We run contract crop spraying and need a new folding quadcopter drone for fields that are too wet or too steep for a tractor.
It travels in a van with a crew of two, flies all day in short hops and is refilled at the field edge.

1. Carry 55 litres (55 kg) of spray liquid and fly for 0.12 h, just over 7 minutes, on one charge.
2. Weigh no more than 55 kg dry with its battery, so that two people can lift it.
3. Use our existing packs: 68.4 V, 30 Ah, 13.5 kg, 275 x 175 x 309 mm. Each has a groove 31 mm wide and 8 mm deep down both narrow sides, a 10 mm latch hole in one groove, and two downward contact blades of 28 x 5 mm at 74 mm centres. One person swaps a pack without tools.
4. The rotors may draw 13.7 kW in loaded hover.
5. Stand within 3.5 x 3.5 m ready to fly, and within 1.3 x 1.3 m and 0.95 m high when packed.
6. One person packs it without tools. On level ground with an empty tank it must not tip, whatever the order.
7. It must refuse to take off if any arm is not secured.
8. Spray up to 20 L/min in total, with droplet size adjustable in flight.
9. Have a filling opening of at least 100 mm. The tank comes out without tools for rinsing.
10. Report the liquid left, hold its height over the crop, sense obstacles ahead and behind, and give the pilot a forward view.
11. Work outdoors in rain and spray chemicals, and be hosed down daily.
12. We expect to take 300 a year. The maker is a drone builder with a metal and plastics shop. Its deburring tumbler takes nothing longer than about 300 mm.

# The design

**What 113 kg asks of four rotors**

The parts add up to about 58 kg dry, so with 55 kg of liquid I size for 113 kg. Each rotor then lifts 113 x 9.81 / 4 = 277 N. Gusts and pull-outs double that to 554 N, which is the load case for arms and folds.

Hover power sets the propeller. A 1,422 mm disc has 1.59 m² and an induced speed of √(277 / (2 x 1.225 x 1.59)) = 8.4 m/s, which makes 9.4 kW for four. The 13.7 kW limit therefore asks for 68% from battery to air. A 48 inch propeller would need 56/48 as much, about 16 kW. Larger ones would lengthen the arms and the packed aircraft. Rotor centres lie 1,630 mm apart across, so 208 mm remains between discs.

At 75% rotor efficiency each shaft needs 3.1 kW. At 1,800 rpm this is 16.5 N m, against 18 rated and 40 peak from a direct-drive outer-rotor motor. Twice the thrust takes about 33 N m. Each rotor leans 3 degrees toward its arm's fold, so that its thrust adds to its reaction in yaw.

**Packing four long arms beside one tank**

The front arms are 788 mm from root to rotor and the rear ones 694. Folded down, they would hit the ground, which is only 0.47 to 0.60 m below. Folded in along the sides at one level, front and rear arms would meet. Setting one pair outside the other costs a 174 mm pod on each side and makes 1.5 m.

So the front beam sits 190 mm above the rear beam, and the arms pass over each other. The rotor stack takes 142 mm of that and half the front fork 40, which leaves only a few millimetres. The blades fold back along the arms, turned 20 degrees away from the tank.

**A frame that follows the two levels**

Two 60 mm extruded cross beams are joined by 30 x 60 x 2 box rails that slope at 16 degrees. Milled nodes plug into the rails. Four M8 screws clamp each fork and node to a beam. A welded frame would need straightening and lose temper at its most loaded corners.

A front rotor sits 565 mm ahead of its beam, so it twists the corner with 554 x 0.565 = 313 N m. Two 8 mm dowels 44 mm apart take 7.1 kN each. The rail sees about 67 MPa at its screw holes, well within 6061-T6.

The arms are 50 x 46 carbon tubes. At the cross bolt the moment is 554 x 0.732 = 406 N m, or 136 MPa on the drilled section even if the socket took none of it. A tube with mostly lengthwise fibres bears several times that.

**Folds that are either locked or visibly open**

A threaded collar can be left half tight. I use a toggle: a handle and two links draw the socket against a polyurethane buffer and pass dead centre by 15 degrees. A spring leaf then snaps over a tooth of the handle. A switch on each arm sees the link pin only when the handle is shut, and the flight controller won't arm without all four.

The hinge carries the lift: 554 x 0.788 = 437 N m on two bushes 43 mm apart, or 10.2 kN each. The bronze sees 41 MPa. The 12 mm pin bends at about 520 MPa, so it is 420 stainless hardened to 48 HRC.

**Liquid: carried, weighed and thrown**

The tank is rotomoulded HDPE, which suits a large hollow body at 300 a year and resists the chemicals. Its flat walls get beads. Fittings are turned or moulded and spin-welded on.

Three 100 kg load cells carry it and weigh what is left. At 2 g some 60 kg of tank and liquid puts 0.5 kN on the front cell. A ball lock pin under each cell's head holds the tank down.

Pressure nozzles would tie droplet size to flow. Spinning discs separate the two. Each of two pumps feeds one 86 mm disc under a rear rotor. At 10 L/min and 9,000 rpm a disc needs 0.167 x 942 x 0.043² = 0.29 N m, and its motor is rated for 0.32.

**Battery, leads and water**

The pack drops behind the tank between two acetal guides with tapered tips, onto a 400 A socket on the rear beam. A bevelled latch shuts by itself. Copper bars share out the current to four pairs of leads, which run inside beams and arms, the front ones also in ducts under the rails. A loose coil in each arm gives slack for folding. The spray hoses run inside the rear arms.

Both circuit boards are potted in tubs, with their sealed sockets standing out. Radars look forward, back and down. The camera hangs under the nose on a tilt motor of 0.02 N m. Its 70 g, even 10 mm off balance, need 0.007.

**How 300 a year shapes the pieces**

Sockets, motor mounts and forks start as extrusions, because their sections hardly change along their length. Machining then adds the outlines, holes and fits. Brackets and trays are laser-cut and bent. The trays (342 mm) and battery cradle (304) exceed the tumbler, as do the beams, rails and skid and brace tubes, so a brush breaks their edges. Clamps, rests, tubs and covers are moulded, with draft and even walls. Stators, magnet rings, speed controllers, blades, pumps and sensors are bought; the motors' bases, bells and shafts are turned in the shop.

**Building and servicing it**

Frame first, then skids, trays and socket. Each arm is built on the bench with its motor and pinned into its fork. Leads, hoses and lances follow, then avionics and covers. The leak-tested tank, the blades and the battery go on last. For rinsing, three pins, the plugs and the hoses free the tank.

**Check against the brief**

1. Load and flight time: to be tested. The tank holds about 55 L with no reserve. Hover and spraying at 14.7 kW for 0.12 h use 1.76 of 2.05 kWh, even if the tank stayed full.
2. Dry mass: missed, at about 58 kg against 55. A little over 3 kg must come out, which is a quarter of the beams, nodes, forks, motor mounts, arm sockets and tank, some 13 kg together. How far each can be thinned has to be worked out at 554 N a rotor and with a full tank at 2 g, and it costs milling time.
3. Pack: it fits, drops in and latches by itself. Taking it out needs no tools but is to be tested, because one hand holds the latch open while the other pulls 13.5 kg out of the contacts.
4. Hover power: to be tested. It holds only if 68% of the battery's power reaches the air.
5. Size: met. About 3.06 x 3.05 m open, and 1.10 x 1.16 m packed. The filler lid is the highest point at 0.84 m.
6. Packing: no tools are needed; tipping is to be tested. In the worst order, front arms first, the centre of mass should stay about 70 mm inside the rear support without the pack, which allows 7 degrees of slope. Folding the rear arms first puts it about 550 mm further forward, on feet that span 730, so some 110 mm remain at the front. Feet 40 mm further in at the rear and 60 at the front would leave 30 and 50 mm, or only 3 degrees in the worst order, and crews will forget any order they are told. The manual sends them to a place with less than 5 degrees for packing.
7. Take-off block: to be tested.
8. Spray: to be tested, both flow and droplet size. The pumps are rated for 24 L/min, but hoses, flowmeter and valves take part of their pressure.
9. Filling: met, with a 132 mm mouth. Taking the tank out: to be tested. It needs no tools, but the front pin must be reached from below through a gap of about 45 mm.
10. Sensing: the devices are fitted; their accuracy is to be tested.
11. Water and chemicals: to be tested, above all on the vented motors.
12. Tumbler: met, since all metal pieces over its 300 mm are brushed instead. Volume: the processes suit 300 a year, but the shop's hours for them aren't shown and have to be added up before release.

The rear motors carry more than their quarter, and I expect them to run close to their lasting rating while the tank is full. The load falls by the minute, but the flights repeat all day, so this stays open. The rated 18 N m lifts about 302 N, only 9% above a quarter. The rear rotors' share has to be worked out, and above 302 N the motors need a higher rating, or pack and tank a place further forward. I will also measure winding temperature. One burnt motor brings the aircraft down, so each winding has a thermistor. The speed controller reports it, and the flight controller makes the aircraft land in time; the limit has to be tested.

**Open point**

The model that follows doesn't have the mass saving yet, nor proof that the rear motors stay within their rating, and this holds up its release.

design.py (build123d, millimetres) builds the pieces and their assembly, and ends with product, the parts list, where each made piece names the folder of its shop programs. Its other words: bodies: what moves as one, the first standing still; joins: how the copies of a body hold; joints: a tree, each at 0 in the pose drawn; flexible: thin and springy; stops: copies that meet at the end of a range; loops: pins that close a linkage; cables: drawn only; order: each copy with the way it comes from, and how far; show: about six seconds of the product at work; limbs: a latch, tab or flap that bends as part of its piece; carries: the load of its use; yearly: how many are made in a year; spec: the ratings, loads, sizes and flows of such a product; drives: what moves each axis; tools: tool points with their payload; balances: it walks, flies, swims or balances; tolerances: datums, sizes and fits that matter, by piece. Part 1 of 4:

FILE: design.py
"""Folding 55 litre crop-spraying quadcopter."""
import functools
import math
from collections import defaultdict

from build123d import *


# The airframe's own coordinates: nose toward -y, arms level, origin amid the four motors.
STANCE_PITCH, STANCE_Y, STANCE_Z = 5, 8, 530  # it stands nose down on its skids
CLEARANCE = {3: 3.4, 4: 4.5, 5: 5.5, 6: 6.6, 8: 9}
PITCH = {3: 0.5, 4: 0.7, 5: 0.8, 6: 1, 8: 1.25}
PILOT_HOLE = 3.3  # for 4.2 thread-forming screws
COUNTERBORE = 9.5  # for M5 cap screws
PRESS, BOND_GAP = 0.03, 0.06  # on the diameter
LEAD_IN, EDGE_BREAK = 0.5, 0.3
DRAFT, GATE_FLAT = 0.75, 0.2
INSIDE_R = 1.5  # where moulded walls of 2.5 to 3 meet
FACING, BORING = 0.5, 0.9  # what an extrusion leaves on a face or in a bore that is machined to fit

# Frame
BEAM_Y = {"front": -255, "rear": 410}
BEAM_Z = {"front": 95, "rear": -95}
BEAM, BEAM_WALL, BEAM_RIB, BEAM_HALF = 60, 2.5, 6.5, 152
PORT_PITCH, PORT_BOSS, PORT_CORE, PORT_THREAD = 44, 15, 6.8, 20
WINDOW_X, HARNESS_BORE = 118, 28
RAIL_W, RAIL_H, RAIL_WALL, RAIL_START = 30, 60, 2, 44
RAIL_X, FRAME_HALF = BEAM_HALF + RAIL_W / 2, BEAM_HALF + RAIL_W
RAIL_RUN, RAIL_FALL = BEAM_Y["rear"] - BEAM_Y["front"], BEAM_Z["front"] - BEAM_Z["rear"]
RAIL_SLOPE = math.degrees(math.atan2(RAIL_FALL, RAIL_RUN))
RAIL_LENGTH = math.hypot(RAIL_RUN, RAIL_FALL) - 2 * RAIL_START
RAIL_MID_Y = (BEAM_Y["rear"] + BEAM_Y["front"]) / 2
TONGUE, TONGUE_PLAY, TONGUE_SCREWS = 70, 0.3, ((12, 19), (12, -19), (42, 19), (42, -19))
TONGUE_BORE, RAIL_SLEEVE_D = 20, 7.5
LEG_BOSS_Y = {"front": -28, "rear": -24}  # from the beam's middle
LEG_BOSS_W, LEG_BOSS_DROP, LEG_DEPTH, LEG_BOLT = 36, 66, 34, 14
DECK_SCREW_X, TRAY_SCREW_X = 126, (-90, 0, 90)

# Arms and folds; u runs out along the arm, v toward the side to which it folds
ARM_ROOT = {"front": (225, 43), "rear": (229.5, 38)}  # out from the middle, away from the beam
ARM_SWEEP = {"front": 41.5, "rear": 32.5}
ARM_LENGTH = {"front": 788, "rear": 694}
TUBE_D, TUBE_WALL, TUBE_START, TUBE_SHORT = 50, 2, 12, 84
TUBE_SEAT = TUBE_D + 0.06
FOLD_V, HINGE_PIN_D, KNUCKLE_R = 36, 12, 12
FORK_WEB, FORK_EAR, FORK_GAP, FORK_LAND_X = 9, 8, 64, 236  # the ears are milled to size outboard of the land's edge
DOWEL_D, DOWEL_LENGTH = 8, 20  # two pass the arm's twisting moment from fork to node
BUSH_D, BUSH_LENGTH, BUSH_FLANGE_D, BUSH_FLANGE = 15, 18, 22, 2.9
SOCKET, SOCKET_CORNER, SOCKET_END, FIN_H, FIN_V, SLIT = 58, 16, 82, 20, -54.5, 2
SOCKET_SCREWS, SOCKET_SCREW_V = (34, 62), -36
CROSS_BOLT, BOLT_SLEEVE = (56, -5), 42.4  # off centre, so that the tube fits one way only and the leads pass on the hinge's side
STOP_PIN, STOP_PIN_D, LOCK_PIN_D = (2, -40), 8, 6  # toggle geometry
HANDLE_U, HANDLE_V, LINK_PIN = 18, -44, (98, -42)  # the shut handle lies 15 degrees past dead centre, where the buffer is squeezed 0.5 more
BUFFER_D, BUFFER_BORE, BUFFER_LENGTH, BUFFER_SQUEEZE = 16, 7.8, 31, 1  # it keeps some 800 N in the links
HANDLE_LENGTH, HANDLE_T, HANDLE_WEB_START, HANDLE_PLAY, HANDLE_R = 120, 2, 34, 0.6, 7.5
LINK_T, LINK_Z, LINK_R, LINK_SPACER, STOP_SPACER = 3, 16, 7.5, 3, 12
CLIPS = {6: (5, 11, 0.7), 8: (7, 14, 0.9), 12: (9, 18.5, 1.1)}  # DIN 6799 by the pin's size: groove, outside, thickness
CATCH_T, CATCH_W, CATCH_KNEE, CATCH_FLARE, CATCH_TAB, CATCH_R = 0.4, 16, -61, 50, 9, 2  # a leaf that snaps over a tooth of the shut handle
CATCH_BITE, CATCH_TOOTH, CATCH_OPEN, HANDLE_WINDOW = 1.6, 8, 8, (70, 85)
MOUTH_U = STOP_PIN[0] + BUFFER_D / 2 - BUFFER_SQUEEZE
LINK_LENGTH = math.dist(STOP_PIN, LINK_PIN)
SWITCH_LENGTH, SWITCH_W, SWITCH_H, SWITCH_GAP = 20, 11.5, 18, 1.5  # it sees the link pin within 2 degrees of the handle's shut place
SWITCH_V = LINK_PIN[1] + LOCK_PIN_D / 2 + SWITCH_GAP
FOLDED_X, FOLD_OVER = 285, -0.4  # the arm goes that far past its open place while the handle passes dead centre
REST_Y, REST_W, REST_MOUTH, REST_LIP, REST_BOLT_Z = -20, 28, 40, 11, (-17, 0)

# Pods; z from the arm's axis
POD_CANT = 3  # each rotor leans toward its arm's fold, so that its thrust adds to its reaction in yaw
PEG_U, PEG_D, PEG_LENGTH = -118, 5.5, 10  # an ISO 4028 M8 dog point sets the cant and keeps the pod on its tube
MOUNT_U, MOUNT_WALL, MOUNT_TOP, MOUNT_W, MOUNT_DECK = (-148, 36), 3, 34, 80, 5
KEEL_W, KEEL_Z, CLAMP_Z, CLAMP_U = 24, -37, -31.5, (-138, -98)
MOTOR_SCREWS = [(u, v) for u in (-18, 18) for v in (-34, 34)]
ESC_SCREWS = [(u, v) for u in (-132, -96) for v in (-34, 34)]
LANCE_SCREWS, GUARD_SCREWS = ((28, 5.5), (-28, -5.5)), ((-68, 5.5), (-48, -5.5))
GUARD_BUSH_D, GUARD_FLANGE = 8, 1.5
LEAD_HOLE_U, LEAD_HOLE_D, HOSE_HOLE_D = -70, 24, 20
BASE_D, BASE_T, HUB_D = 92, 8, 44
STATOR_D, STATOR_Z, STATOR_H, TEETH, POLES = 136, 55, 25, 36, 42
SHAFT_D, BEARING_D, BEARING_W, BEARING_Z = 15, 32, 9, (42, 73)  # 6002 bearings
CIRCLIP_GROOVE = (33.7, 1.3)  # DIN 472 for a 32 bore
WAVE_H, WAVE_T, WAVE_SQUEEZE = 2, 0.4, 0.3  # a wave spring holds both bearings up against the base's shoulder
BELL_D, BELL_Z, BELL_TOP, YOKE_Z, YOKE_T = 148, 88.5, 97, 51, 2.5
BELL_HOLLOW, BELL_BOSS_Z = (24, 69, 93.5), 85  # radii and floor
BELL_SPIGOT_H, FINGER_H, MAGNET_W, MAGNET_PLAY = 8, 2.5, 8, 0.2  # the bell's fingers reach between the magnets
VENTS, VENT_Z, VENT_H, VENT_CUTTER, VENT_R = 14, 89.5, 4, 25, 78
PILOT_D, PILOT_H, HOLDER_PCD = 20, 3, 36
PIVOT_R, EYE_R, HOLDER_T, ROOT_T, SHIM_T, TOP_PLATE_T, SLEEVE_D = 42, 19, 15, 12, 1, 6, 12
SHIM_D, PAD_T, PAD_SQUEEZE = 34, 2, 0.4  # the screw seats on the sleeve, and the pad sets the blade's friction
SLEEVE_H = ROOT_T + 2 * SHIM_T + PAD_T - PAD_SQUEEZE
ROTOR_R, PROP_PITCH = 711, 508  # 56 x 20 inch
# radius, leading edge, trailing edge, thickness, share of the full pitch
BLADE_ROWS = [(42, 14, -14, 10, 0), (66, 19, -20, 10, 0.04), (100, 29, -42, 10, 0.42), (145, 38, -66, 9.5, 0.8), (200, 41, -72, 8.5, 1), (280, 39, -66, 7.5, 1),
              (370, 35, -58, 6.5, 1), (460, 30, -49, 5.5, 1), (550, 24, -40, 4.2, 1), (630, 17, -33, 3.2, 1), (685, 8, -28, 2.6, 1), (ROTOR_R, -4, -26, 2, 1)]
BLADE_CONING, BLADE_SWING, TRAILING_EDGE = 0.5, (-135, 98), 0.9
# height, radius round the motor, half width and end of the tail
GUARD_ROWS = [(-43, 58, 30, -136), (-14, 84, 44, -146), (24, 87, 46, -148), (48, 76, 44, -90)]
GUARD_NOTCH = [(-78, -43), (-94, -27), (-132, -27), (-150, -18), (-150, -43)]  # the clamp shows under the tail
GUARD_VENT, GUARD_VENT_D = (-56, 0, 10), 14  # through both flanks

# Lances
LANCE_D, LANCE_WALL, LANCE_FLANGE_D, LANCE_FLANGE_H, LANCE_TUBE, SPIGOT = 42, 1.5, 72, 44, 102, 18
HOUSING_D, HOUSING_H, ATOMISER_D, ATOMISER_H = 66, 82, 74, 62
DISC_D, DISC_T, DISC_GROOVES, DISC_SHAFT, DISC_SCREW_R, DISC_GAP = 86, 5, 18, 8, 9, 4
NOZZLE_R = 22  # where the spray drops onto the disc
UNION_D, UNION_PITCH = 30, 1.5  # M30 x 1.5 unions of the pumps

# Skids: the corners of the centre line on the ground (x, y, z)
SKID_D, SKID_WALL, SKID_R, BRACE_D = 25, 1.5, 75, 20
FOOT_X, FOOT_Y, FOOT_D, FOOT_BORE, FOOT_LENGTH = 259, (-320, 390), 40, 24.2, 46
SKID_ARCH = [(FOOT_X, -191, FOOT_D / 2), (229, -86, 137), (229, 146, 137), (FOOT_X, 238, FOOT_D / 2)]
LEG_RAKE = {"front": 26.5, "rear": 8}
LEG_KINK, REAR_LEG, REAR_KNEE = 22, 170, (229, 600)  # the heels carry the empty aircraft whichever arms fold first
BRACE_Z = {"front": -163, "rear": -278}
LEG_LEAN = 10
CLAMP_WALL, CLAMP_HALF, CLAMP_REACH, CLAMP_GAP = 3, 33, 56, 0.4
CLAMP_SCREWS, BRACE_SCREW, BRACE_START = ((25, 19), (18, -19)), 44, 17

# Tank: half of the front view, the side view and half of the plan of each part, and its edge radius
TANK_WALL, SHOULDER_Z, LEDGE_Z, SUMP_HALF, SUMP_Z, PUMP_Z = 4, 62, 94, 38, -374, -345
TANK_BELLY = ([(143, 150), (143, -262), (78, -318)], [(-177, 150), (-177, -268), (-120, -326), (54, -326), (180, -208), (180, 150)], [(200, -300), (200, 300)], 36)
TANK_TOP = ([(218, 0), (218, 122), (68, 262)], [(-208, 122), (-208, 208), (-150, 249), (0, 251), (60, 244), (187, 156), (187, SHOULDER_Z), (0, SHOULDER_Z)],
            [(80, -220), (230, -106), (230, 130), (176, 200)], 18)
TANK_SUMP = ([(SUMP_HALF, -280), (SUMP_HALF, SUMP_Z)], [(-80, -270), (-28, -400), (28, -400), (60, -270)], [(200, -300), (200, 300)], 8)
TANK_LEDGE = ([(42, 170), (42, LEDGE_Z)], [(-213, 180), (-213, 80), (-140, 80), (-140, 180)], [(200, -300), (200, 300)], 8)
RIB_R, RIB_PROUD = 16, 4
CHANNEL_R, CHANNEL_DEPTH = 22, 5  # along the crown
FILLER_AT, FILLER_TILT, NECK_D, NECK_LENGTH, NECK_BLEND, MOUTH_D = (-120, 0, 268), 15, 174, 135, 12, 132
COLLAR_D, COLLAR_BORE, COLLAR_SKIRT, COLLAR_T, LID_D, LID_T, LID_WALL = 182, 150, 17, 2.5, 186, 12, 3
GASKET_W, GASKET_T, GASKET_SQUEEZE = 5, 6, 2.3  # soft sponge on the neck's own face
VENT_AT, VENT_D = (30, 45), 10
LID_PIN_X, BAIL_X, BAIL_Z, BAIL_WIRE, BAIL_W, BAIL_LOOP = 100, -99, -11, 1.6, 40, 12
LID_LUG_X, LID_LUG_H = 36, 17
LID_Z = GASKET_T - GASKET_SQUEEZE
PORT_D, PORT_H, SEAT_D, SEAT_H, BOSS_D, BOSS_FOOT_D, BOSS_H = 40, 14, 32, 19, 14, 20, 12  # spin-welded in a jig that stands for the frame
METER_SCREWS = [(x, y) for x in (-44, 44) for y in (-34, 34)]
LEVEL_SENSOR_AT, METER_PORT_X, METER_PORT_Y, METER_PORT_Z = (82, -30), 24, 46, 15
CELL_Y, CELL_H, CELL_LENGTH, CELL_PITCH, CELL_STACK = 138, 14, 44, 30, 35
CELL_NECK_D, CELL_HEAD_D, CELL_HEAD_H, TANK_PIN_D = 8, 18, 4, 5  # a pin through each seat passes under its cell's head
BRACKET_T, BRACKET_W, BRACKET_REACH, BRACKET_SEAT, BRACKET_DROP, BRACKET_BOLTS = 4, 44, 38, {"side": 21, "front": 30}, 40, (-11, 11)

# Covers
COVER_WALL, COVER_EDGE = 2.5, 6
CHEEK_Y, TAIL_Y = -372, 548
NOSE_SIDE = [(-60, 250), (-492, 174), (-486, 120), (-440, 64), (-325, 6), (-60, -8)]
NOSE_PLAN = [(186, -70), (178, CHEEK_Y), (130, CHEEK_Y, INSIDE_R), (69, -510)]  # cheek and beak
NOSE_FACETS = [((80, -215, 223), (184, -215, 170), (135, -372, 184)), ((178, -372, 50), (180, -300, 34), (146, -322, 8))]
NOSE_RIM = [(100, -217), (190, -162)]
NOSE_WINDOW = [(-100, 152), (-332, 139, 14), (-332, 54, 10), (-305, 50), (-303, -40), (-100, -52)]  # for the forks and legs
NOSE_PANEL = [(-200, 56, 6), (-500, 36, 2)]  # sunk into the top: y, half width, depth
TAIL_SIDE = [(300, 44), (500, 22), (TAIL_Y, -30), (TAIL_Y, -132), (510, -170), (300, -182)]
TAIL_PLAN = [(186, 310), (179, 505), (130, 560)]
TAIL_FACETS = [((110, 380, 35), (184, 380, -8), (110, 500, 22))]
TAIL_RIM_Y = 380
LAMP_X, LAMP_Z, LAMP_W, LAMP_H, LENS_PITCH = 146, 106, 24, 68, 41
NOSE_SCREWS, TAIL_SCREWS = ((164, 82), (164, 130)), ((112, -104), (112, -60))
ANTENNA_X, ANTENNA_Y, POST_H, CAP_H, CAP_D = 159, -222, 38, 64, (38, 28)
WHIP_ALONG, WHIP_LENGTH = 58, 134

# Trays, electrics and battery
SHEET_T, DECK_T, STANDOFF_H, BOARD_T = 2, 4, 6, 1.6
TRAY_Z = {end: z - BEAM / 2 - SHEET_T for end, z in BEAM_Z.items()}
BOARD_AT, BOARD_SIZE, BOARD_INSET, BOARD_HOLE = {"front": (0, -322), "rear": (0, 488)}, (170, 60), 6.5, 6.5
TUB_WALL, TUB_FILLET, TUB_H, BOARD_Z, POTTING_Z = 2, 1, 12, 5, 10.5  # each board is potted in a tub, and only its sealed sockets stand out
TUB_FOOT_D, TUB_FOOT_PLAY = 9.2, 0.4  # the tub stands on the tray on four feet, which slip over the standoffs
FEED_PITCH, FEED_HOLE, RESERVOIR_AT, RESERVOIR_D = 8.8, 2.8, (0, 1), 17  # the power board's soldered feed and its capacitor
HUB_RESERVOIRS, HUB_RESERVOIR_D = {"avionics": (-50, 0), "payload": (46, -1)}, 9  # the hub board's capacitors
HUB_PLUGS = {"left controller": (62, 21), "right controller": (-62, 21), "left lock": (45, 23), "right lock": (-45, 23), "left trunk": (28, 21), "right trunk": (-28, 21), "load cell": (-8, 23),
             "left lamp": (65, -22), "right lamp": (-65, -22), "Positioning module": (-53, -22), "Flight controller": (-24, -21), "throttles": (-8, -21), "Receiver module": (48, -21),
             "payload bus": (-39, -22), "camera": (10, -21), "radar": (28, -22)}
POWER_PLUGS = {"battery": (0, -23), "left pump": (22, -21), "right pump": (-22, -21), "left atomiser": (42, -21), "right atomiser": (-42, -21), "left converter in": (62, -21), "right converter in": (-62, -21),
               "left trunk": (70, 7), "right trunk": (-70, 7), "left controller": (54, 7), "right controller": (-54, 7), "left lock": (39, 6), "right lock": (-39, 6),
               "left converter out": (64, 22), "right converter out": (-64, 22), "left cell": (48, 23), "right cell": (-48, 23), "flowmeter": (32, 23), "battery data": (-32, 23),
               "level sensor": (16, 23), "terrain radar": (-16, 23), "radar": (0, 23)}
CAMERA_Y, CAMERA_Z, CAMERA_SCREWS = -378, -16, [(x, y) for x in (-20, 20) for y in (-12, 12)]
RADAR_Y, RADAR_SCREW_X = {"front": -412, "rear": 533}, 30
TERRAIN_Y, CONVERTER_AT, CONVERTER_PITCH = 484, (114, 482), 62
MODULES = {"Positioning module": (-72, 80), "Flight controller": (-3, 52), "Receiver module": (70, 88)}  # x, width
MODULE_Y, MODULE_DEPTH, MODULE_H, MODULE_INSET = -268, 84, 30, 5
BATTERY, BATTERY_Y, BATTERY_Z, BATTERY_HANDLE = (275, 175, 309), 284, -205, 36
CRADLE_W, CRADLE_TOP, CRADLE_BOLTS, GUIDE_W, GUIDE_T, GUIDE_H, GUIDE_TOP = 56, -29, (-15, 15), 30, 20, 160, 34
LATCH_Z, LATCH_THREAD, LATCH_PITCH, LATCH_PIN_D, LATCH_STROKE = -4, 16, 1.5, 8, 6  # M16 x 1.5 spring latch
PLUG_W, PLUG_DEPTH, PLUG_H, PLUG_SCREW_X, POLE_X, POLE_W, POLE_T = 110, 44, 62, 64, 37, 28, 5
DATA_PLUG = (24, 8, 12)  # the pack's CAN contacts, between its blades
BAR_LENGTH, BAR_H, BAR_T, BAR_Z, BAR_LEADS = 150, 20, 5, (48, 20), {"board": 0, "front": 53, "rear": 67}
LUG_PALM, LUG_OFFSET, LUG_REACH, LUG_BARREL, SMALL_LUG_BARREL = 1.6, 9, 12, (6.7, 4.5), (4.2, 2.3)
BOOT_WALL, BOOT_DEPTH = 2, 10
INLINE = {"Inline plug": (11, 36), "Arm plug": (11, 44), "Inline fuse": (13, 46)}  # diameter, length
GROMMET_D = 22
DUCT_W, DUCT_H, DUCT_WALL, DUCT_LENGTH = 26, 16, 1.5, 330

ROTOR_ANGLE = {"front left": 94, "front right": 79, "rear left": -32, "rear right": 77}
STOW_ANGLE = 20  # folded blades point back along the arm, this far away from the tank

X, Y, Z = Vector(1, 0, 0), Vector(0, 1, 0), Vector(0, 0, 1)
CUT = Mode.SUBTRACT
SIDES = (1, -1)
STANCE = Pos(0, STANCE_Y, STANCE_Z) * Rot(STANCE_PITCH, 0, 0)
FLIP = Rot(180, 0, 0)


# ---------------------------------------------------------------- features
def spot(place, *point):
    """Where a point of a placed piece lies."""
    return (place * Pos(Vector(*point))).position


def heading(place, way):
    return spot(place, way) - place.position


def facing(at, way, across=None):
    """A place at a point, with its z along a direction."""
    return Plane(Vector(at), x_dir=across, z_dir=way).location


def polar(radius, angle):
    return radius * math.cos(math.radians(angle)), radius * math.sin(math.radians(angle))


def mirrored(half):
    return [*half, *((-p[0], *p[1:]) for p in reversed(half) if p[0])]


def outline(corners):
    """A sketch through corners (x, y) or (x, y, radius)."""
    area = sum(a[0] * b[1] - a[1] * b[0] for a, b in zip(corners, [*corners[1:], corners[0]]))
    with BuildSketch(mode=Mode.PRIVATE) as sketch:
        Polygon(*[tuple(p[:2]) for p in (corners if area > 0 else corners[::-1])], align=None)
        for p in corners:
            if len(p) > 2 and p[2]:
                fillet(sketch.vertices().sort_by_distance((p[0], p[1], 0))[0], p[2])
    return sketch.sketch


def prism(plane, corners, start, end, mode=Mode.ADD):
    extrude(plane.offset(start) * outline(corners), end - start, dir=plane.z_dir, mode=mode)


def block(xs, ys, zs, radius=0, mode=Mode.ADD):
    prism(Plane.XY, [(xs[0], ys[0], radius), (xs[1], ys[0], radius), (xs[1], ys[1], radius), (xs[0], ys[1], radius)], *zs, mode)


def drafted(xs, ys, start, end, radius=0, mode=Mode.ADD):
    """A block for a mould: it narrows from the height start to the height end."""
    plan = outline([(xs[0], ys[0], radius), (xs[1], ys[0], radius), (xs[1], ys[1], radius), (xs[0], ys[1], radius)])
    extrude(Plane.XY.offset(start) * plan, end - start, taper=DRAFT, mode=mode)


def span(size, middle=0):
    return middle - size / 2, middle + size / 2


def turned(profile, mode=Mode.ADD):
    """Revolves corners (radius, z) about Z."""
    revolve(Plane.XZ * outline(profile), Axis.Z, mode=mode)


def rods(points, way, d, length, mode=Mode.ADD):
    add([Solid.make_cylinder(d / 2, length, Plane(Vector(p), z_dir=way)) for p in points], mode=mode)


def holes(points, way, d, depth):
    rods(points, way, d, depth, CUT)


def level(points, z):
    return [(x, y, z) for x, y in points]


def blind_threads(points, way, d, depth):
    """Tapped holes, drilled three pitches deeper than the thread."""
    holes(points, way, d, depth)
    holes(points, way, round(d - PITCH[d] + 0.01, 1), depth + 3 * PITCH[d])


def carved(front, side, plan, edge, inset=0, facets=()):
    """A body from three views and slanted facets, with all edges rounded; inset gives the room inside its wall."""
    with BuildPart(mode=Mode.PRIVATE) as core:
        for plane, view, mode in ((Plane.XZ, mirrored(front), Mode.ADD), (Plane.YZ, side, Mode.INTERSECT), (Plane.XY, mirrored(plan), Mode.INTERSECT)):
            with BuildSketch(plane):
                add(outline(view))
                offset(amount=-edge, kind=Kind.INTERSECTION)
            extrude(amount=1000, both=True, mode=mode)
        for corners in facets:
            for hand in SIDES:
                a, b, c = (Vector(hand * x, y, z) for x, y, z in corners)
                normal = (b - a).cross(c - a)
                split(bisect_by=Plane(a, z_dir=normal * math.copysign(1, hand * normal.X)).offset(-edge), keep=Keep.BOTTOM)
        offset(amount=edge - inset, kind=Kind.ARC)
    return core.part


# ---------------------------------------------------------------- covers
OPEN_VIEW = [(400, -400), (400, 400)]


@functools.cache
def nose_skin(inset=0):
    with BuildPart() as skin:
        add(carved(OPEN_VIEW, NOSE_SIDE, NOSE_PLAN, COVER_EDGE, inset, NOSE_FACETS))
        (y0, z0), (y1, z1) = NOSE_SIDE[:2]
        for y, half, depth in NOSE_PANEL:
            floor = z0 + (y - y0) * (z1 - z0) / (y1 - y0) - depth - inset
            with BuildSketch(Plane.XZ.offset(-y)):
                add(outline(mirrored([(half, floor, 8 + inset), (half + 48, floor + 16)])))
        loft(ruled=True, mode=CUT)
        fillet(skin.edges(Select.NEW).sort_by(Axis.Y)[0], INSIDE_R + COVER_WALL - inset)
    return skin.part


def behind_nose():
    """All that lies behind the rim, which wraps round the tank's front."""
    with BuildPart() as room:
        prism(Plane.XY, mirrored([*NOSE_RIM, (400, NOSE_RIM[-1][1]), (400, 100)]), -200, 400)
    return room.part


def make_nose_cover():
    with BuildPart() as cover:
        add(nose_skin())
        add(nose_skin(COVER_WALL), mode=CUT)
        add(behind_nose(), mode=CUT)
        prism(Plane.YZ, NOSE_WINDOW, -200, 200, CUT)
        prism(Plane.XY, mirrored([(42, -454, 8), (62, -372, 8), (126, -326, 8), (130, -290)]), -20, 90, CUT)  # camera bay
        for x in span(2 * ANTENNA_X):
            r = CAP_D[0] / 2
            prism(Plane.XY, [(x - r, ANTENNA_Y - r, r - 1), (x + r, ANTENNA_Y - r, r - 1), (x + r + 1, -150), (x - r - 1, -150)], 160, 260, CUT)
        with BuildSketch(Plane.XZ.offset(-CHEEK_Y)):
            with Locations(*mirrored([(LAMP_X, LAMP_Z)])):
                SlotOverall(LAMP_H + 1, LAMP_W + 1, rotation=90)
            with Locations(*mirrored(NOSE_SCREWS)):
                Circle(CLEARANCE[4] / 2)
        extrude(amount=-COVER_WALL, mode=CUT)
    return cover.part


@functools.cache
def tail_skin(inset=0):
    return carved(OPEN_VIEW, TAIL_SIDE, TAIL_PLAN, COVER_EDGE, inset, TAIL_FACETS)


def behind_tail():
    with BuildPart() as room:
        block(span(800), (200, TAIL_RIM_Y), span(800))
    return room.part


def make_tail_cover():
    with BuildPart() as cover:
        add(tail_skin())
        add(tail_skin(COVER_WALL), mode=CUT)
        add(behind_tail(), mode=CUT)
        prism(Plane.YZ, [(360, -44), (484, -51, 14), (484, -136, 10), (412, -141, 6), (408, -220), (360, -220)], -200, 200, CUT)  # forks and legs
        prism(Plane.XY, mirrored([(60, 360), (57.5, 433, 3)]), 0, 60, CUT)  # battery plug
        prism(Plane.XY, mirrored([(54, 360), (44, 524, 8)]), -220, -140, CUT)  # terrain radar
        holes([(x, TAIL_Y, z) for x, z in mirrored(TAIL_SCREWS)], -Y, CLEARANCE[4], COVER_WALL)
    return cover.part


def make_antenna_cap():
    foot, top, wall = CAP_D[0] / 2, CAP_D[1] / 2, 2
    with BuildPart() as cap:
        turned([(foot - wall, 0), (foot, 0), (top, CAP_H, 2.5), (0, CAP_H), (0, CAP_H - wall), (top - wall + 0.2, CAP_H - wall, 1)])
    return cap.part


# ---------------------------------------------------------------- tank
FILLER = Pos(FILLER_AT) * Rot(0, -FILLER_TILT, 0)
PORTS = [facing((SUMP_HALF, 0, PUMP_Z), X, Y), facing((-SUMP_HALF, 0, PUMP_Z), -X, Y)]
PORT_BORE = 22


def crown_channel(inset):
    crown = [Vector(0, y, z) for y, z in TANK_TOP[1][1:6]]
    normals = [X.cross(b - a).normalized() for a, b in zip(crown, crown[1:])]
    path = [at + (a + b) * ((CHANNEL_R - CHANNEL_DEPTH) / (1 + a.dot(b))) for at, a, b in zip(crown, [normals[0], *normals], [*normals, normals[-1]])]
    ends = [end + (end - inner).normalized() * CHANNEL_R for end, inner in (path[:2], path[:-3:-1])]
    return bent([ends[0], *path[1:-1], ends[1]], [TANK_TOP[3] + CHANNEL_R - CHANNEL_DEPTH] * 3, 2 * (CHANNEL_R + inset))


@functools.cache
def tank_skin(inset=0):
    side_x, front_y = TANK_BELLY[0][0][0] - RIB_R + RIB_PROUD, TANK_BELLY[1][0][0] + RIB_R - RIB_PROUD
    ribs = [((hand * side_x, 0, -225), Z, 250) for hand in SIDES] + [((hand * (side_x - 1), -110, -85), Y, 230) for hand in SIDES] + [((hand * 70, front_y, -225), Z, 290) for hand in SIDES]
    with BuildPart() as neck:
        turned([(0, -NECK_LENGTH + inset), (NECK_D / 2 - inset, -NECK_LENGTH + inset, 10 - inset), (NECK_D / 2 - inset, -inset, 7 - inset), (0, -inset)])
    with BuildPart() as skin:
        add(carved(*TANK_BELLY, inset))
        for body, blend in ((carved(*TANK_TOP, inset), 5), (carved(*TANK_LEDGE, inset), 2), (carved(*TANK_SUMP, inset), 4), (FILLER * neck.part, NECK_BLEND)):
            add(body)
            fillet(skin.edges(Select.NEW), blend + inset)
        bodies = []
        for start, way, length in ribs:  # beads that stiffen the flat walls
            with BuildPart(mode=Mode.PRIVATE) as rib:
                with BuildSketch(Plane.XZ):
                    with Locations((0, length / 2)):
                        SlotCenterToCenter(length, 2 * (RIB_R - inset), rotation=90)
                    split(bisect_by=Plane.YZ)
                revolve(axis=Axis.Z)
            bodies.append(facing(start, way, Y if start[1] == front_y else X * -math.copysign(1, start[0])) * rib.part)
        add(bodies)
        add(crown_channel(inset), mode=CUT)
    return skin.part


def make_tank():
    with BuildPart() as tank:
        add(tank_skin())
        add(tank_skin(TANK_WALL), mode=CUT)
        holes([spot(FILLER, 0, 0, 1)], heading(FILLER, -Z), MOUTH_D, TANK_WALL + 2)
        for port in PORTS:
            holes([port.position], heading(port, -Z), PORT_BORE, TANK_WALL + 1)
    return tank.part


# ---------------------------------------------------------------- pod guard
def guard_plan(z, radius, half, end):
    meet = -math.sqrt(radius ** 2 - half ** 2)
    with BuildSketch(Plane.XY.offset(z), mode=Mode.PRIVATE) as plan:
        with BuildLine():
            ThreePointArc((meet, -half), (radius, 0), (meet, half))
            Polyline((meet, half), (end, half), (end, -half), (meet, -half))
        make_face()
    return plan.sketch


def guard_pocket():
    """The room for mount and motor base, open upward."""
    top = GUARD_ROWS[-1][0] + 30
    with BuildPart() as pocket:
        prism(Plane.YZ, mirrored([(MOUNT_W / 2 + 2.5, top), (MOUNT_W / 2 + 0.5, 20), (30, 20), (28.6, -12), (20, -24), (KEEL_W / 2 + 6, KEEL_Z)]), -200, MOUNT_U[1] + 2)
        turned([(0, top), (68, top), (65, 18), (0, 18)])
        prism(Plane.XZ, [(MOUNT_U[1] + 0.5, KEEL_Z), (MOUNT_U[1] + 2, 18), (60, 18), (60, KEEL_Z)], -50, 50, CUT)
    return pocket.part


def guard_skin():
    with BuildPart() as guard:
        loft([guard_plan(*row) for row in GUARD_ROWS], ruled=True)
        fillet([e for e in guard.edges().filter_by(GeomType.CIRCLE) if e.center().Z == GUARD_ROWS[0][0]], 8)
        prism(Plane.XZ, GUARD_NOTCH, -100, 100, CUT)
    return guard.part


def guard_vent(hand):
    return Solid.make_cone(GUARD_VENT_D / 2 - 1, GUARD_VENT_D / 2 + 1, 110, Plane(Vector(GUARD_VENT) + Y * hand * 15, z_dir=Y * hand))


def make_pod_guard():
    with BuildPart() as guard:
        add(guard_skin())
        add(guard_pocket(), mode=CUT)
        turned([(0, KEEL_Z), (LANCE_FLANGE_D / 2 + 1, KEEL_Z), (LANCE_FLANGE_D / 2 + 1.5, GUARD_ROWS[0][0]), (0, GUARD_ROWS[0][0])], CUT)
        holes(level(GUARD_SCREWS, KEEL_Z), -Z, GUARD_BUSH_D + 0.2, 10)
        add([guard_vent(hand) for hand in SIDES], mode=CUT)
    return guard.part


# ---------------------------------------------------------------- skids
def leg_line(end):
    """The top of a left leg, the kink below its socket, and the way it runs from there."""
    mouth = Vector(RAIL_X, BEAM_Y[end] + LEG_BOSS_Y[end], BEAM_Z[end] - LEG_BOSS_DROP)
    return mouth + Z * LEG_DEPTH, mouth - Z * LEG_KINK, heading(Rot(-LEG_RAKE[end], -LEG_LEAN, 0), -Z)


def skid_path(hand):
    (front_top, front_kink, front_way), (rear_top, rear_kink, rear_way) = leg_line("front"), leg_line("rear")
    front_knee = front_kink + front_way * ((FOOT_D / 2 - spot(STANCE, front_kink).Z) / heading(STANCE, front_way).Z)
    ground = [spot(STANCE.inverse(), p) for p in (*SKID_ARCH, (*REAR_KNEE, FOOT_D / 2))]
    corners = [front_top, front_kink, front_knee, *ground, rear_kink + rear_way * REAR_LEG, rear_kink, rear_top]
    return [Vector(hand * p.X, p.Y, p.Z) for p in corners], [SKID_R] * 9


def bent(corners, radii, d, wall=0):
    """Tube or wire along straights and bends."""
    edges, start = [], corners[0]
    for before, corner, after, radius in zip(corners, corners[1:], corners[2:], radii):
        come, go = (corner - before).normalized(), (after - corner).normalized()
        reach = radius * math.tan(math.radians(come.get_angle(go)) / 2)
        edges += [Edge.make_line(start, corner - come * reach), Edge.make_tangent_arc(corner - come * reach, come, corner + go * reach)]
        start = corner + go * reach
    with BuildPart() as part:
        with BuildSketch(Plane(corners[0], z_dir=corners[1] - corners[0])):
            Circle(d / 2)
            if wall:
                Circle(d / 2 - wall, mode=CUT)
        sweep(path=Wire([*edges, Edge.make_line(start, corners[-1])]))
    return part.part


def skid(hand):
    with BuildPart() as part:
        add(bent(*skid_path(hand), SKID_D, SKID_WALL))
        for end in BEAM_Y:
            top = leg_line(end)[0]
            holes([(hand * RAIL_X - SKID_D, top.Y, top.Z - LEG_DEPTH + LEG_BOLT)], X, CLEARANCE[5], 2 * SKID_D)
    return part.part


def make_left_skid():
    return skid(1)


def make_right_skid():
    return skid(-1)


def make_foot():
    half, r = FOOT_LENGTH / 2, FOOT_D / 2
    side = [(FOOT_BORE / 2, half), (r - 5, half), (r - 2.5, half - 4), (r - 2.5, 14), (r, 12), (r, 4), (r - 1.5, 2.5)]
    with BuildPart() as foot:
        turned([*side, *((radius, -z) for radius, z in side[::-1])])
    return foot.part


def brace_joint(end, hand):
    """Where a brace meets a leg: x along the brace, y up the leg."""
    _, kink, way = leg_line(end)
    at = kink + way * ((BRACE_Z[end] - kink.Z) / way.Z)
    return facing((hand * at.X, at.Y, at.Z), X.cross(way) * hand, -X * hand)


def brace(end):
    half = brace_joint(end, 1).position.X
    with BuildPart() as tube:
        with BuildSketch(Plane.YZ):
            Circle(BRACE_D / 2)
            Circle(BRACE_D / 2 - SKID_WALL, mode=CUT)
        extrude(amount=round(half) - BRACE_START, both=True)
        holes(mirrored([(round(half - BRACE_SCREW, 1), 0, BRACE_D)]), -Z, CLEARANCE[4], 2 * BRACE_D)
    return tube.part


def make_front_brace():
    return brace("front")


def make_rear_brace():
    return brace("rear")


def saddle(d, start, end):
    with BuildPart() as part:
        turned([(0, start), (d / 2, start), (d / 2 + CLAMP_WALL, start + 1.5), (d / 2 + CLAMP_WALL, end - 1.5), (d / 2, end), (0, end)])
    return part.part


def clamp_skin(hand):
    leg = Rot(0, 0, -hand * LEG_LEAN) * facing((0, 0, 0), Y, -Z)
    web = [(x, hand * y, r) for x, y, r in ((8, 29, 0), (27, 26, 6), (52, 6, 0), (52, -6, 0), (17, -28, 6), (0, -31, 0))]
    with BuildPart() as skin:
        add(leg * saddle(SKID_D, -CLAMP_HALF, CLAMP_HALF))
        add(facing((0, 0, 0), X, -Z) * saddle(BRACE_D, 0, CLAMP_REACH))
        prism(Plane.XY, web, 0, CLAMP_GAP / 2 + CLAMP_WALL)
        block((CLAMP_REACH - 3, CLAMP_REACH), span(BRACE_D + 2 * CLAMP_WALL + 1), (0, CLAMP_WALL - 0.5))  # the gate's land
        with Locations((BRACE_SCREW, 0, BRACE_D / 2 + 1)):
            Cone(5.5, 5, 5)
        split(bisect_by=Plane.XY.offset(CLAMP_GAP / 2))
    return skin.part


def brace_clamp(hand):
    leg = heading(Rot(0, 0, -hand * LEG_LEAN), Y)
    with BuildPart() as half:
        add(clamp_skin(hand))
        holes([leg * -50], leg, SKID_D, 100)
        holes([(0, 0, 0)], X, BRACE_D, 100)
        holes([(x, hand * y, 0) for x, y in (*CLAMP_SCREWS, (BRACE_SCREW, 0))], Z, CLEARANCE[4], 20)
    return half.part


def make_brace_clamp():
    return brace_clamp(1)


def make_brace_clamp_cap():
    return brace_clamp(-1)


# ---------------------------------------------------------------- frame
RAIL = Pos(0, RAIL_MID_Y, 0) * Rot(-RAIL_SLOPE, 0, 0)
BEAM_PORTS = [(y, z) for y in span(PORT_PITCH) for z in span(PORT_PITCH)]
DOWELS = [(0, z) for z in span(PORT_PITCH)]
BRACKET_TOP = SHOULDER_Z - CELL_STACK


def rail_z(y):
    return (RAIL_MID_Y - y) * RAIL_FALL / RAIL_RUN


def tongue(end):
    """The rail's end, seen from the middle of a beam: y runs into the rail."""
    return Rot(-RAIL_SLOPE + (180 if end == "rear" else 0), 0, 0) * Pos(0, RAIL_START, 0)


def rest_seat(end):
    """The plane of an arm rest; the rear ones hang under the rails."""
    y = REST_Y if end == "front" else 2 * RAIL_MID_Y - REST_Y
    return Pos(0, y, rail_z(y)) * Rot(0 if end == "front" else 180, 0, 0)


BRACKET_BOLT_SPOTS = [(CELL_Y + y, BRACKET_TOP - BRACKET_DROP) for y in BRACKET_BOLTS]
CRADLE_BOLT_SPOTS = [(BATTERY_Y, round(rail_z(BATTERY_Y)) + z) for z in CRADLE_BOLTS]
RAIL_BOLT_SPOTS = [*((0, y, z) for y, z in BRACKET_BOLT_SPOTS + CRADLE_BOLT_SPOTS), *(spot(rest_seat(end), 0, 0, z) for end in BEAM_Y for z in REST_BOLT_Z)]


def make_rail_sleeve():
    return ring(RAIL_SLEEVE_D, CLEARANCE[5], RAIL_W)  # keeps a through bolt from crushing the rail


def make_side_rail():
    with BuildPart() as rail:
        with BuildSketch(Plane.XZ):
            RectangleRounded(RAIL_W, RAIL_H, RAIL_WALL)
            Rectangle(RAIL_W - 2 * RAIL_WALL, RAIL_H - 2 * RAIL_WALL, mode=CUT)
        extrude(amount=RAIL_LENGTH / 2, both=True)
        holes([spot(RAIL.inverse(), p) + X * RAIL_W / 2 for p in RAIL_BOLT_SPOTS], -X, RAIL_SLEEVE_D + 0.2, RAIL_W)
        holes([(RAIL_W / 2, hand * (RAIL_LENGTH / 2 - along), z) for hand in SIDES for along, z in TONGUE_SCREWS], -X, CLEARANCE[6], RAIL_W)
        holes([(0, WHIP_ALONG - RAIL_LENGTH / 2, -RAIL_H / 2)], Z, CLEARANCE[6], RAIL_WALL)
    return rail.part


def beam_section():
    wall, boss, rib = BEAM / 2 - BEAM_WALL, BEAM / 2 - PORT_BOSS, BEAM / 2 - BEAM_RIB
    quarter = [(rib, 4.5, 1), (wall, 6, 1), (wall, boss, 1), (boss, boss, 7), (boss, wall, 1), (6, wall, 1), (4.5, rib, 1)]
    with BuildSketch(Plane.YZ, mode=Mode.PRIVATE) as section:
        RectangleRounded(BEAM, BEAM, 4)
        add(outline([(*tuple(spot(Rot(0, 0, turn), y, z))[:2], r) for turn in range(0, 360, 90) for y, z, r in quarter]), mode=CUT)
        with Locations(*BEAM_PORTS):
            Circle(PORT_CORE / 2, mode=CUT)
    return section.sketch


def make_cross_beam():
    with BuildPart() as beam:
        extrude(beam_section(), BEAM_HALF, both=True)
        for hand in SIDES:
            holes([(hand * BEAM_HALF, y, z) for y, z in BEAM_PORTS], -X * hand, 8, PORT_THREAD)
        holes(mirrored([(WINDOW_X, BEAM / 2, 0)]), -Y, HARNESS_BORE, BEAM)
        holes(mirrored([(x, 0, BEAM / 2) for x in (DECK_SCREW_X, PLUG_SCREW_X)]), -Z, 5, BEAM_RIB + 2)
        holes([(x, 0, -BEAM / 2) for x in TRAY_SCREW_X], Z, 5, BEAM_RIB + 2)
        holes([(x, BEAM / 2, 0) for x in BRACKET_BOLTS], -Y, 5, BEAM_RIB + 2)
    return beam.part


POST_HOLES = mirrored([(RAIL_X - ANTENNA_X, ANTENNA_Y - BEAM_Y["front"], BEAM / 2)])


def node_profile(end):
    half, high, boss = BEAM / 2, RAIL_H / 2 - RAIL_WALL - TONGUE_PLAY / 2, span(LEG_BOSS_W, LEG_BOSS_Y[end])

    def edge(along, across, radius=0):
        return (*tuple(spot(tongue(end), 0, along, across))[1:], radius)

    if end == "front":
        return [(-half, half, 4), (40, half, 3), edge(-7, high, 6.5), edge(TONGUE, high, 3), edge(TONGUE, -high, 3), edge(-46, -high, 6.5),
                (boss[1], -LEG_BOSS_DROP, 2), (boss[0], -LEG_BOSS_DROP, 2), (boss[0], -half, 8), (-half, -14, 8)]
    return [(half, half, 4), (half, -half, 4), (boss[1], -half, 6.5), (boss[1], -LEG_BOSS_DROP, 2), (boss[0], -LEG_BOSS_DROP, 2), (boss[0], -half, 8), edge(-10, high, 6.5),
            edge(TONGUE, high, 3), edge(TONGUE, -high, 3), edge(-32.2, -high, 10)]


def node(end):
    thick = RAIL_W / 2 - RAIL_WALL - TONGUE_PLAY / 2
    with BuildPart() as part:
        prism(Plane.YZ, node_profile(end), *span(RAIL_W))
        for hand in SIDES:
            with Locations(tongue(end) * Pos(hand * (thick + 5), TONGUE, 0)):
                Box(10, 2 * TONGUE, 2 * RAIL_H, mode=CUT)
        holes([(RAIL_W / 2, 0, 0)], -X, HARNESS_BORE, RAIL_W)
        holes([(RAIL_W / 2, y, z) for y, z in BEAM_PORTS], -X, CLEARANCE[8], RAIL_W)
        holes([(RAIL_W / 2, y, z) for y, z in DOWELS], -X, DOWEL_D + 0.05, RAIL_W)
        holes([spot(tongue(end), RAIL_W / 2, along, z) for along, z in TONGUE_SCREWS], -X, 6, RAIL_W)
        holes([(0, 0, 0)], heading(tongue(end), Y), TONGUE_BORE, RAIL_START + TONGUE)  # lightens the tongue
        holes([(0, LEG_BOSS_Y[end], -LEG_BOSS_DROP)], Z, SKID_D + 0.3, LEG_DEPTH)
        holes([(RAIL_W / 2, LEG_BOSS_Y[end], LEG_BOLT - LEG_BOSS_DROP)], -X, CLEARANCE[5], RAIL_W)
        if end == "front":
            holes([spot(tongue(end), 0, WHIP_ALONG, 0)], heading(tongue(end), -Z), 6, RAIL_H)
            blind_threads(POST_HOLES, -Z, 6, 11)
    return part.part


def make_front_node():
    return node("front")


def make_rear_node():
    return node("rear")


def make_cable_duct():
    with BuildPart() as duct:
        with BuildSketch(Plane.XZ):
            Rectangle(DUCT_W, DUCT_H)
            Rectangle(DUCT_W - 2 * DUCT_WALL, DUCT_H - 2 * DUCT_WALL, mode=CUT)
        extrude(amount=DUCT_LENGTH / 2, both=True)
    return duct.part


REST_FOOT = 8


def make_arm_rest():
    x, z, r = FOLDED_X - FRAME_HALF, BEAM_Z["front"] - rail_z(REST_Y), TUBE_D / 2
    with BuildPart() as rest:
        with BuildSketch(Plane.XZ):
            add(outline([(0, -27, 1), (REST_FOOT, -27, 2), (REST_FOOT, 8, 2), (30, 8, 10), (x + 4, z - r - 6), (x - 24, z + r), (36, 30, 10), (0, 30, 4)]))  # it reaches round the tank's shoulder
            with Locations((x, z)):
                Circle(r + REST_LIP)
                Circle(r, mode=CUT)
            add(outline([(x + out, z + up) for up, out in mirrored([(REST_MOUTH / 2, 0), (REST_MOUTH / 2, 15), (REST_MOUTH / 2 + 17, 40)])]), mode=CUT)  # the lips spring apart over the folded arm
            add(outline([(8, 15, 2), (31, 15, 2), (31, 23, 2), (8, 23, 2)]), mode=CUT)
            add(outline([(35, 17, 2), (79, 32, 2), (80, 44, 2), (73, 55, 2), (68, 66, 2)]), mode=CUT)
            with Locations((x - 16, z - 29.5), (x - 32, z + 1), (x - 29, z + 11)):
                Circle(3, mode=CUT)
        extrude(amount=REST_W / 2, both=True, taper=DRAFT)
        holes([(0, 0, bolt) for bolt in REST_BOLT_Z], X, CLEARANCE[5], REST_FOOT)
    return rest.part


# ---------------------------------------------------------------- arm folds
def arm_root(end):
    """The arm's coordinates (u, v), seen from the middle of its beam."""
    return Pos(ARM_ROOT[end][0], -ARM_ROOT[end][1]) * Rot(0, 0, -ARM_SWEEP[end])


def fork_plan(end):
    hinge, stop = (spot(arm_root(end), p) for p in ((0, FOLD_V), STOP_PIN))
    back = BEAM / 2 - KNUCKLE_R
    with BuildSketch(mode=Mode.PRIVATE) as plan:
        add(outline([(BEAM_HALF, back), (FRAME_HALF + 20, back), (hinge.X, hinge.Y), (stop.X, stop.Y), (BEAM_HALF, stop.Y)]))
        offset(amount=KNUCKLE_R)
        split(bisect_by=Plane.YZ.offset(FRAME_HALF))
    return plan.sketch


FORK_TOP = FORK_GAP / 2 + FORK_EAR


def fork(end):
    top = FORK_TOP + FACING
    with BuildPart() as part:
        extrude(fork_plan(end), top, both=True)
        prism(Plane.XZ, fork_gap(), -150, 150, CUT)
        for heights in (span(FORK_GAP), (FORK_TOP, top), (-top, -FORK_TOP)):
            block((FORK_LAND_X, 300), span(300), heights, mode=CUT)
        holes([(FRAME_HALF, 0, 0)], X, HARNESS_BORE, FORK_WEB)
        holes([(FRAME_HALF, y, z) for y, z in BEAM_PORTS], X, CLEARANCE[8], FORK_WEB)
        holes([(FRAME_HALF, y, z) for y, z in DOWELS], X, DOWEL_D - PRESS, FORK_WEB)
        holes([spot(arm_root(end), 0, FOLD_V, top)], -Z, HINGE_PIN_D, 2 * top)
        holes([spot(arm_root(end), *STOP_PIN, top)], -Z, STOP_PIN_D, 2 * top)
    return part.part


def fork_gap():
    """The channel's opening as it is extruded."""
    half = FORK_GAP / 2 - FACING
    return [(FRAME_HALF + FORK_WEB, -half, 3), (300, -half), (300, half), (FRAME_HALF + FORK_WEB, half, 3)]


def make_front_fork():
    return fork("front")


def make_rear_fork():
    return fork("rear")


def socket_section():
    half, top = SOCKET / 2, SOCKET / 2 + FACING
    upper = [(FOLD_V + KNUCKLE_R + 1, top), (SOCKET_CORNER - half, top, 8), (-half, half - SOCKET_CORNER, 3), (-half, FIN_H / 2, 1), (FIN_V, FIN_H / 2, 2)]
    with BuildSketch(Plane.YZ, mode=Mode.PRIVATE) as section:
        add(outline([*upper, *((p[0], -p[1], *p[2:]) for p in upper[::-1])]))
        Circle(TUBE_SEAT / 2 - BORING, mode=CUT)
    return section.sketch


def socket_plan():
    half, r = SOCKET / 2, KNUCKLE_R
    return [(MOUTH_U, FIN_V - 1), (SOCKET_END - 3, FIN_V - 1), (SOCKET_END, SWITCH_V), (SOCKET_END, half), (40, half, 20), (6, FOLD_V + r, r),
            (-r, FOLD_V + r, r - 0.5), (-r, FOLD_V - r, r - 0.5), (MOUTH_U, FOLD_V - r, 6.5)]


SWITCH_SCREWS = [(SOCKET_END, SWITCH_V + 6, z) for z in span(11)]


def make_arm_socket():
    half, r = SOCKET / 2, KNUCKLE_R
    with BuildPart() as socket:
        extrude(Pos(-r, 0, 0) * socket_section(), SOCKET_END + r, dir=X)
        prism(Plane.XY, socket_plan(), -half, half, Mode.INTERSECT)
        holes([(SOCKET_END, 0, 0)], -X, TUBE_SEAT, SOCKET_END + r)
        block((0, SOCKET_END), (FIN_V, 0), span(SLIT), mode=CUT)
        holes([(0, FOLD_V, half)], -Z, BUSH_D, SOCKET)
        holes([(HANDLE_U, HANDLE_V, half)], -Z, LOCK_PIN_D, SOCKET)
        holes([(*CROSS_BOLT, half)], -Z, CLEARANCE[5], SOCKET)
        blind_threads(SWITCH_SCREWS, -X, 3, 11)
        screws = [(u, SOCKET_SCREW_V) for u in SOCKET_SCREWS]
        holes(level(screws, FIN_H / 2), -Z, COUNTERBORE, 5)
        holes(level(screws, 0), Z, CLEARANCE[5], FIN_H / 2)
        holes(level(screws, 0), -Z, 5, FIN_H / 2)
    return socket.part


HANDLE_HALF = FIN_H / 2 + HANDLE_PLAY + HANDLE_T

# diameter, and length from the head to the clip
PINS = {"Hinge pin": (HINGE_PIN_D, 2 * FORK_TOP + 0.3), "Stop pin": (STOP_PIN_D, 2 * (FORK_TOP + FACING) + 0.4),
        "Handle pin": (LOCK_PIN_D, 2 * HANDLE_HALF + 0.3), "Link pin": (LOCK_PIN_D, 2 * (LINK_Z + LINK_T) + 0.2)}


def hinge_pin(grinding_stock):
    r, groove, (root, _, clip) = HINGE_PIN_D / 2 - 0.02 + grinding_stock, -PINS["Hinge pin"][1], CLIPS[HINGE_PIN_D]
    with BuildPart() as pin:
        turned([(0, 3), (8.5, 3), (9, 2.5), (9, 0), (r, 0), (r, groove - 3.5 + grinding_stock), (HINGE_PIN_D / 2 - 1, groove - 4.5), (0, groove - 4.5)])
        turned([(root / 2, groove), (r + 1, groove), (r + 1, groove - clip - 0.1), (root / 2, groove - clip - 0.1)], CUT)
    return pin.part


def make_hinge_pin():
    return hinge_pin(0)


def make_hinge_bush():
    bore, r = HINGE_PIN_D / 2 + 0.025, BUSH_D / 2 + 0.025
    with BuildPart() as bush:
        turned([(bore, BUSH_FLANGE), (BUSH_FLANGE_D / 2, BUSH_FLANGE), (BUSH_FLANGE_D / 2, 0), (r, 0), (r, LEAD_IN - BUSH_LENGTH), (r - LEAD_IN, -BUSH_LENGTH), (bore, -BUSH_LENGTH)])
    return bush.part


def make_lock_buffer():
    return ring(BUFFER_D, BUFFER_BORE, BUFFER_LENGTH)


def handle_cheek():
    """One cheek in the arm's coordinates, down to where its bend begins."""
    low, end = FIN_V + HANDLE_T, HANDLE_U + HANDLE_LENGTH
    return [(HANDLE_U + HANDLE_WEB_START, low), (HANDLE_U - HANDLE_R, low, 7), (HANDLE_U - HANDLE_R, HANDLE_V + HANDLE_R, 7), (LINK_PIN[0], LINK_PIN[1] + HANDLE_R, 20), (end, HANDLE_V + 4, 4), (end, low)]


def handle_window(half):
    """The opening in the web through which the catch stands, between its tooth and the tab that stops the handle."""
    (start, end), tab, flank = HANDLE_WINDOW, math.copysign(CATCH_W / 2, half), math.copysign(CATCH_TOOTH / 2, half)
    tooth = [(end, half), (end, flank), (SOCKET_END + CATCH_T - CATCH_BITE, flank)]
    return [*tooth, *((u, -z) for u, z in tooth[::-1]), (start, -half), (start, tab), (HANDLE_U + HANDLE_WEB_START, tab), (HANDLE_U + HANDLE_WEB_START, half)]


def make_lock_handle():
    inner, t = FIN_H / 2 + HANDLE_PLAY, HANDLE_T
    with BuildPart() as handle:
        channel = [(FIN_V + 6, inner + t), (FIN_V - t, inner + t, 2 * t), (FIN_V - t, -inner - t, 2 * t), (FIN_V + 6, -inner - t), (FIN_V + 6, -inner), (FIN_V, -inner, t), (FIN_V, inner, t), (FIN_V + 6, inner)]
        prism(Plane.YZ, channel, HANDLE_U + HANDLE_WEB_START, HANDLE_U + HANDLE_LENGTH)
        for hand in SIDES:
            prism(Plane.XY, handle_cheek(), *span(t, hand * (inner + t / 2)))
        prism(Plane.XZ, handle_window(inner + t), *span(2 * t, -FIN_V), CUT)
        holes(level([(HANDLE_U, HANDLE_V), LINK_PIN], FIN_H), -Z, LOCK_PIN_D + 0.05, 2 * FIN_H)
    return handle.part


def make_lock_link():
    with BuildPart() as link:
        with BuildSketch(), Locations((LINK_LENGTH / 2, 0)):
            SlotCenterToCenter(LINK_LENGTH, 2 * LINK_R)
        extrude(amount=LINK_T)
        holes([(0, 0, 0)], Z, STOP_PIN_D, LINK_T)
        holes([(LINK_LENGTH, 0, 0)], Z, LOCK_PIN_D - PRESS, LINK_T)
    return link.part


CATCH_EYE = (span(HANDLE_T + 2, FIN_V - HANDLE_T / 2 + 0.5), span(CATCH_TOOTH + 2))


def make_lock_catch():
    flare = Pos(SOCKET_END - CATCH_R, CATCH_KNEE) * Rot(0, 0, -CATCH_FLARE)

    def side(r):
        u = SOCKET_END - CATCH_R + r
        return [(u, SWITCH_V + SWITCH_W), (u, CATCH_KNEE - r * math.tan(math.radians(CATCH_FLARE / 2)), r), tuple(spot(flare, r, -CATCH_TAB))[:2]]

    with BuildPart() as catch:
        prism(Plane.XY, [*side(CATCH_R), *side(CATCH_R + CATCH_T)[::-1]], *span(CATCH_W))
        block(span(2, SOCKET_END), *CATCH_EYE, mode=CUT)
        holes(SWITCH_SCREWS, X, CLEARANCE[3], CATCH_T)
    return catch.part


# ---------------------------------------------------------------- motors and propeller hubs
def mount_section():
    wing = MOUNT_TOP - MOUNT_DECK
    with BuildSketch(Plane.YZ, mode=Mode.PRIVATE) as section:
        add(outline(mirrored([(MOUNT_W / 2, MOUNT_TOP, 1), (MOUNT_W / 2, wing, 1), (16, wing, 3), (16, 0), (KEEL_W / 2, 0), (KEEL_W / 2, KEEL_Z, 1)])))
        Circle(TUBE_D / 2 + MOUNT_WALL)
        Circle(TUBE_SEAT / 2 - BORING, mode=CUT)
    return section.sketch


def make_motor_mount():
    with BuildPart() as mount:
        extrude(Pos(MOUNT_U[0], 0, 0) * mount_section(), MOUNT_U[1] - MOUNT_U[0], dir=X)
        holes([(MOUNT_U[0], 0, 0)], X, TUBE_SEAT, -MOUNT_U[0] - TUBE_SHORT)  # the tube ends on its shoulder
        holes([(PEG_U, 0, MOUNT_TOP)], -Z, 8, MOUNT_TOP)
        block(MOUNT_U, span(SLIT), (KEEL_Z, 0), mode=CUT)
        holes(level(MOTOR_SCREWS + ESC_SCREWS, MOUNT_TOP), -Z, CLEARANCE[5], MOUNT_DECK)
        holes([(LEAD_HOLE_U, 0, MOUNT_TOP)], -Z, LEAD_HOLE_D, MOUNT_TOP)
        holes([(0, 0, KEEL_Z)], Z, HOSE_HOLE_D, -KEEL_Z)
        holes(level(LANCE_SCREWS + GUARD_SCREWS, KEEL_Z), Z, 5, -KEEL_Z)
        holes([(u, 0, CLAMP_Z) for u in CLAMP_U], Y, CLEARANCE[5], KEEL_W / 2)
        holes([(u, 0, CLAMP_Z) for u in CLAMP_U], -Y, 5, KEEL_W / 2)
    return mount.part


BEARING_SEAT, SLIDING_SEAT = BEARING_D - 0.02, BEARING_D + 0.02  # N6 holds the upper bearing, G6 lets the lower one float


def make_motor_base():
    seat, slide, hub, shoulder, flange = BEARING_SEAT / 2, SLIDING_SEAT / 2, (HUB_D - BOND_GAP) / 2, BEARING_Z[1] + BEARING_W, MOUNT_TOP + BASE_T
    with BuildPart() as base:
        turned([(slide + LEAD_IN, MOUNT_TOP), (BASE_D / 2, MOUNT_TOP), (BASE_D / 2, flange - 1), (BASE_D / 2 - 1, flange), (hub + 3, flange), (hub + 3, STATOR_Z), (hub, STATOR_Z), (hub, shoulder + 1), (hub - 1, shoulder + 2),
                (seat - 2, shoulder + 2), (seat - 2, shoulder), (seat, shoulder), (seat, BEARING_Z[1] - 1), (slide, BEARING_Z[1] - 2), (slide, MOUNT_TOP + LEAD_IN)])
        holes([(0, 0, BEARING_Z[0] - WAVE_H)], -Z, *CIRCLIP_GROOVE)
        holes(level(MOTOR_SCREWS, MOUNT_TOP), Z, 5, BASE_T)
    return base.part


HOLDER_SCREWS = [polar(HOLDER_PCD / 2, angle) for angle in range(45, 360, 90)]
BELL_SPIGOT = BELL_D - 2 * YOKE_T - BOND_GAP


def bell_blank():
    r, spigot, nose = BELL_D / 2, BELL_SPIGOT / 2, BELL_Z - BELL_SPIGOT_H - FINGER_H
    with BuildPart() as bell:
        turned([((SHAFT_D - PRESS) / 2, nose), (spigot - LEAD_IN, nose), (spigot, nose + LEAD_IN), (spigot, BELL_Z),
                (r, BELL_Z), (r, BELL_TOP - 3), (r - 3, BELL_TOP), ((SHAFT_D - PRESS) / 2, BELL_TOP)])
    return bell.part


def make_motor_bell():
    with BuildPart() as bell:
        add(bell_blank())
        (inner, outer, floor), nose = BELL_HOLLOW, BEARING_Z[1] + BEARING_W
        turned([(0, STATOR_Z), (0, nose), (PILOT_D / 2, nose), (PILOT_D / 2, BELL_BOSS_Z), (inner, BELL_BOSS_Z), (inner, floor), (outer, floor), (outer, STATOR_Z)], CUT)
        with BuildSketch(Plane.XY.offset(BELL_Z - BELL_SPIGOT_H)), PolarLocations(outer + 1, POLES):
            Rectangle(6, MAGNET_W + MAGNET_PLAY)
        extrude(amount=-FINGER_H, mode=CUT)
        with Locations((0, 0, VENT_Z + VENT_H / 2)), PolarLocations(VENT_R, VENTS):
            Cylinder(VENT_CUTTER / 2, VENT_H, mode=CUT)
        holes(level(HOLDER_SCREWS, BELL_TOP), -Z, 5, BELL_TOP - BELL_BOSS_Z)
    return bell.part


def make_motor_shaft():
    r, end, top = SHAFT_D / 2, BEARING_Z[0] + 0.5, BELL_TOP + PILOT_H
    with BuildPart() as shaft:
        turned([(0, top), (PILOT_D / 2 - LEAD_IN, top), (PILOT_D / 2 - 0.02, top - LEAD_IN), (PILOT_D / 2 - 0.02, BELL_TOP), (r, BELL_TOP), (r, end + LEAD_IN), (r - LEAD_IN, end), (0, end)])
        blind_threads([(0, 0, end)], Z, 6, 14)
    return shaft.part


def ring(outside, bore, height):
    with BuildPart() as part:
        with BuildSketch():
            Circle(outside / 2)
            Circle(bore / 2, mode=CUT)
        extrude(amount=height)
    return part.part


def make_inner_spacer():
    return ring(19, SHAFT_D + 0.2, BEARING_Z[1] - BEARING_Z[0] - BEARING_W)


def make_blade_sleeve():
    return ring(SLEEVE_D, 8.2, SLEEVE_H)


HOLDER_RECESS = 6
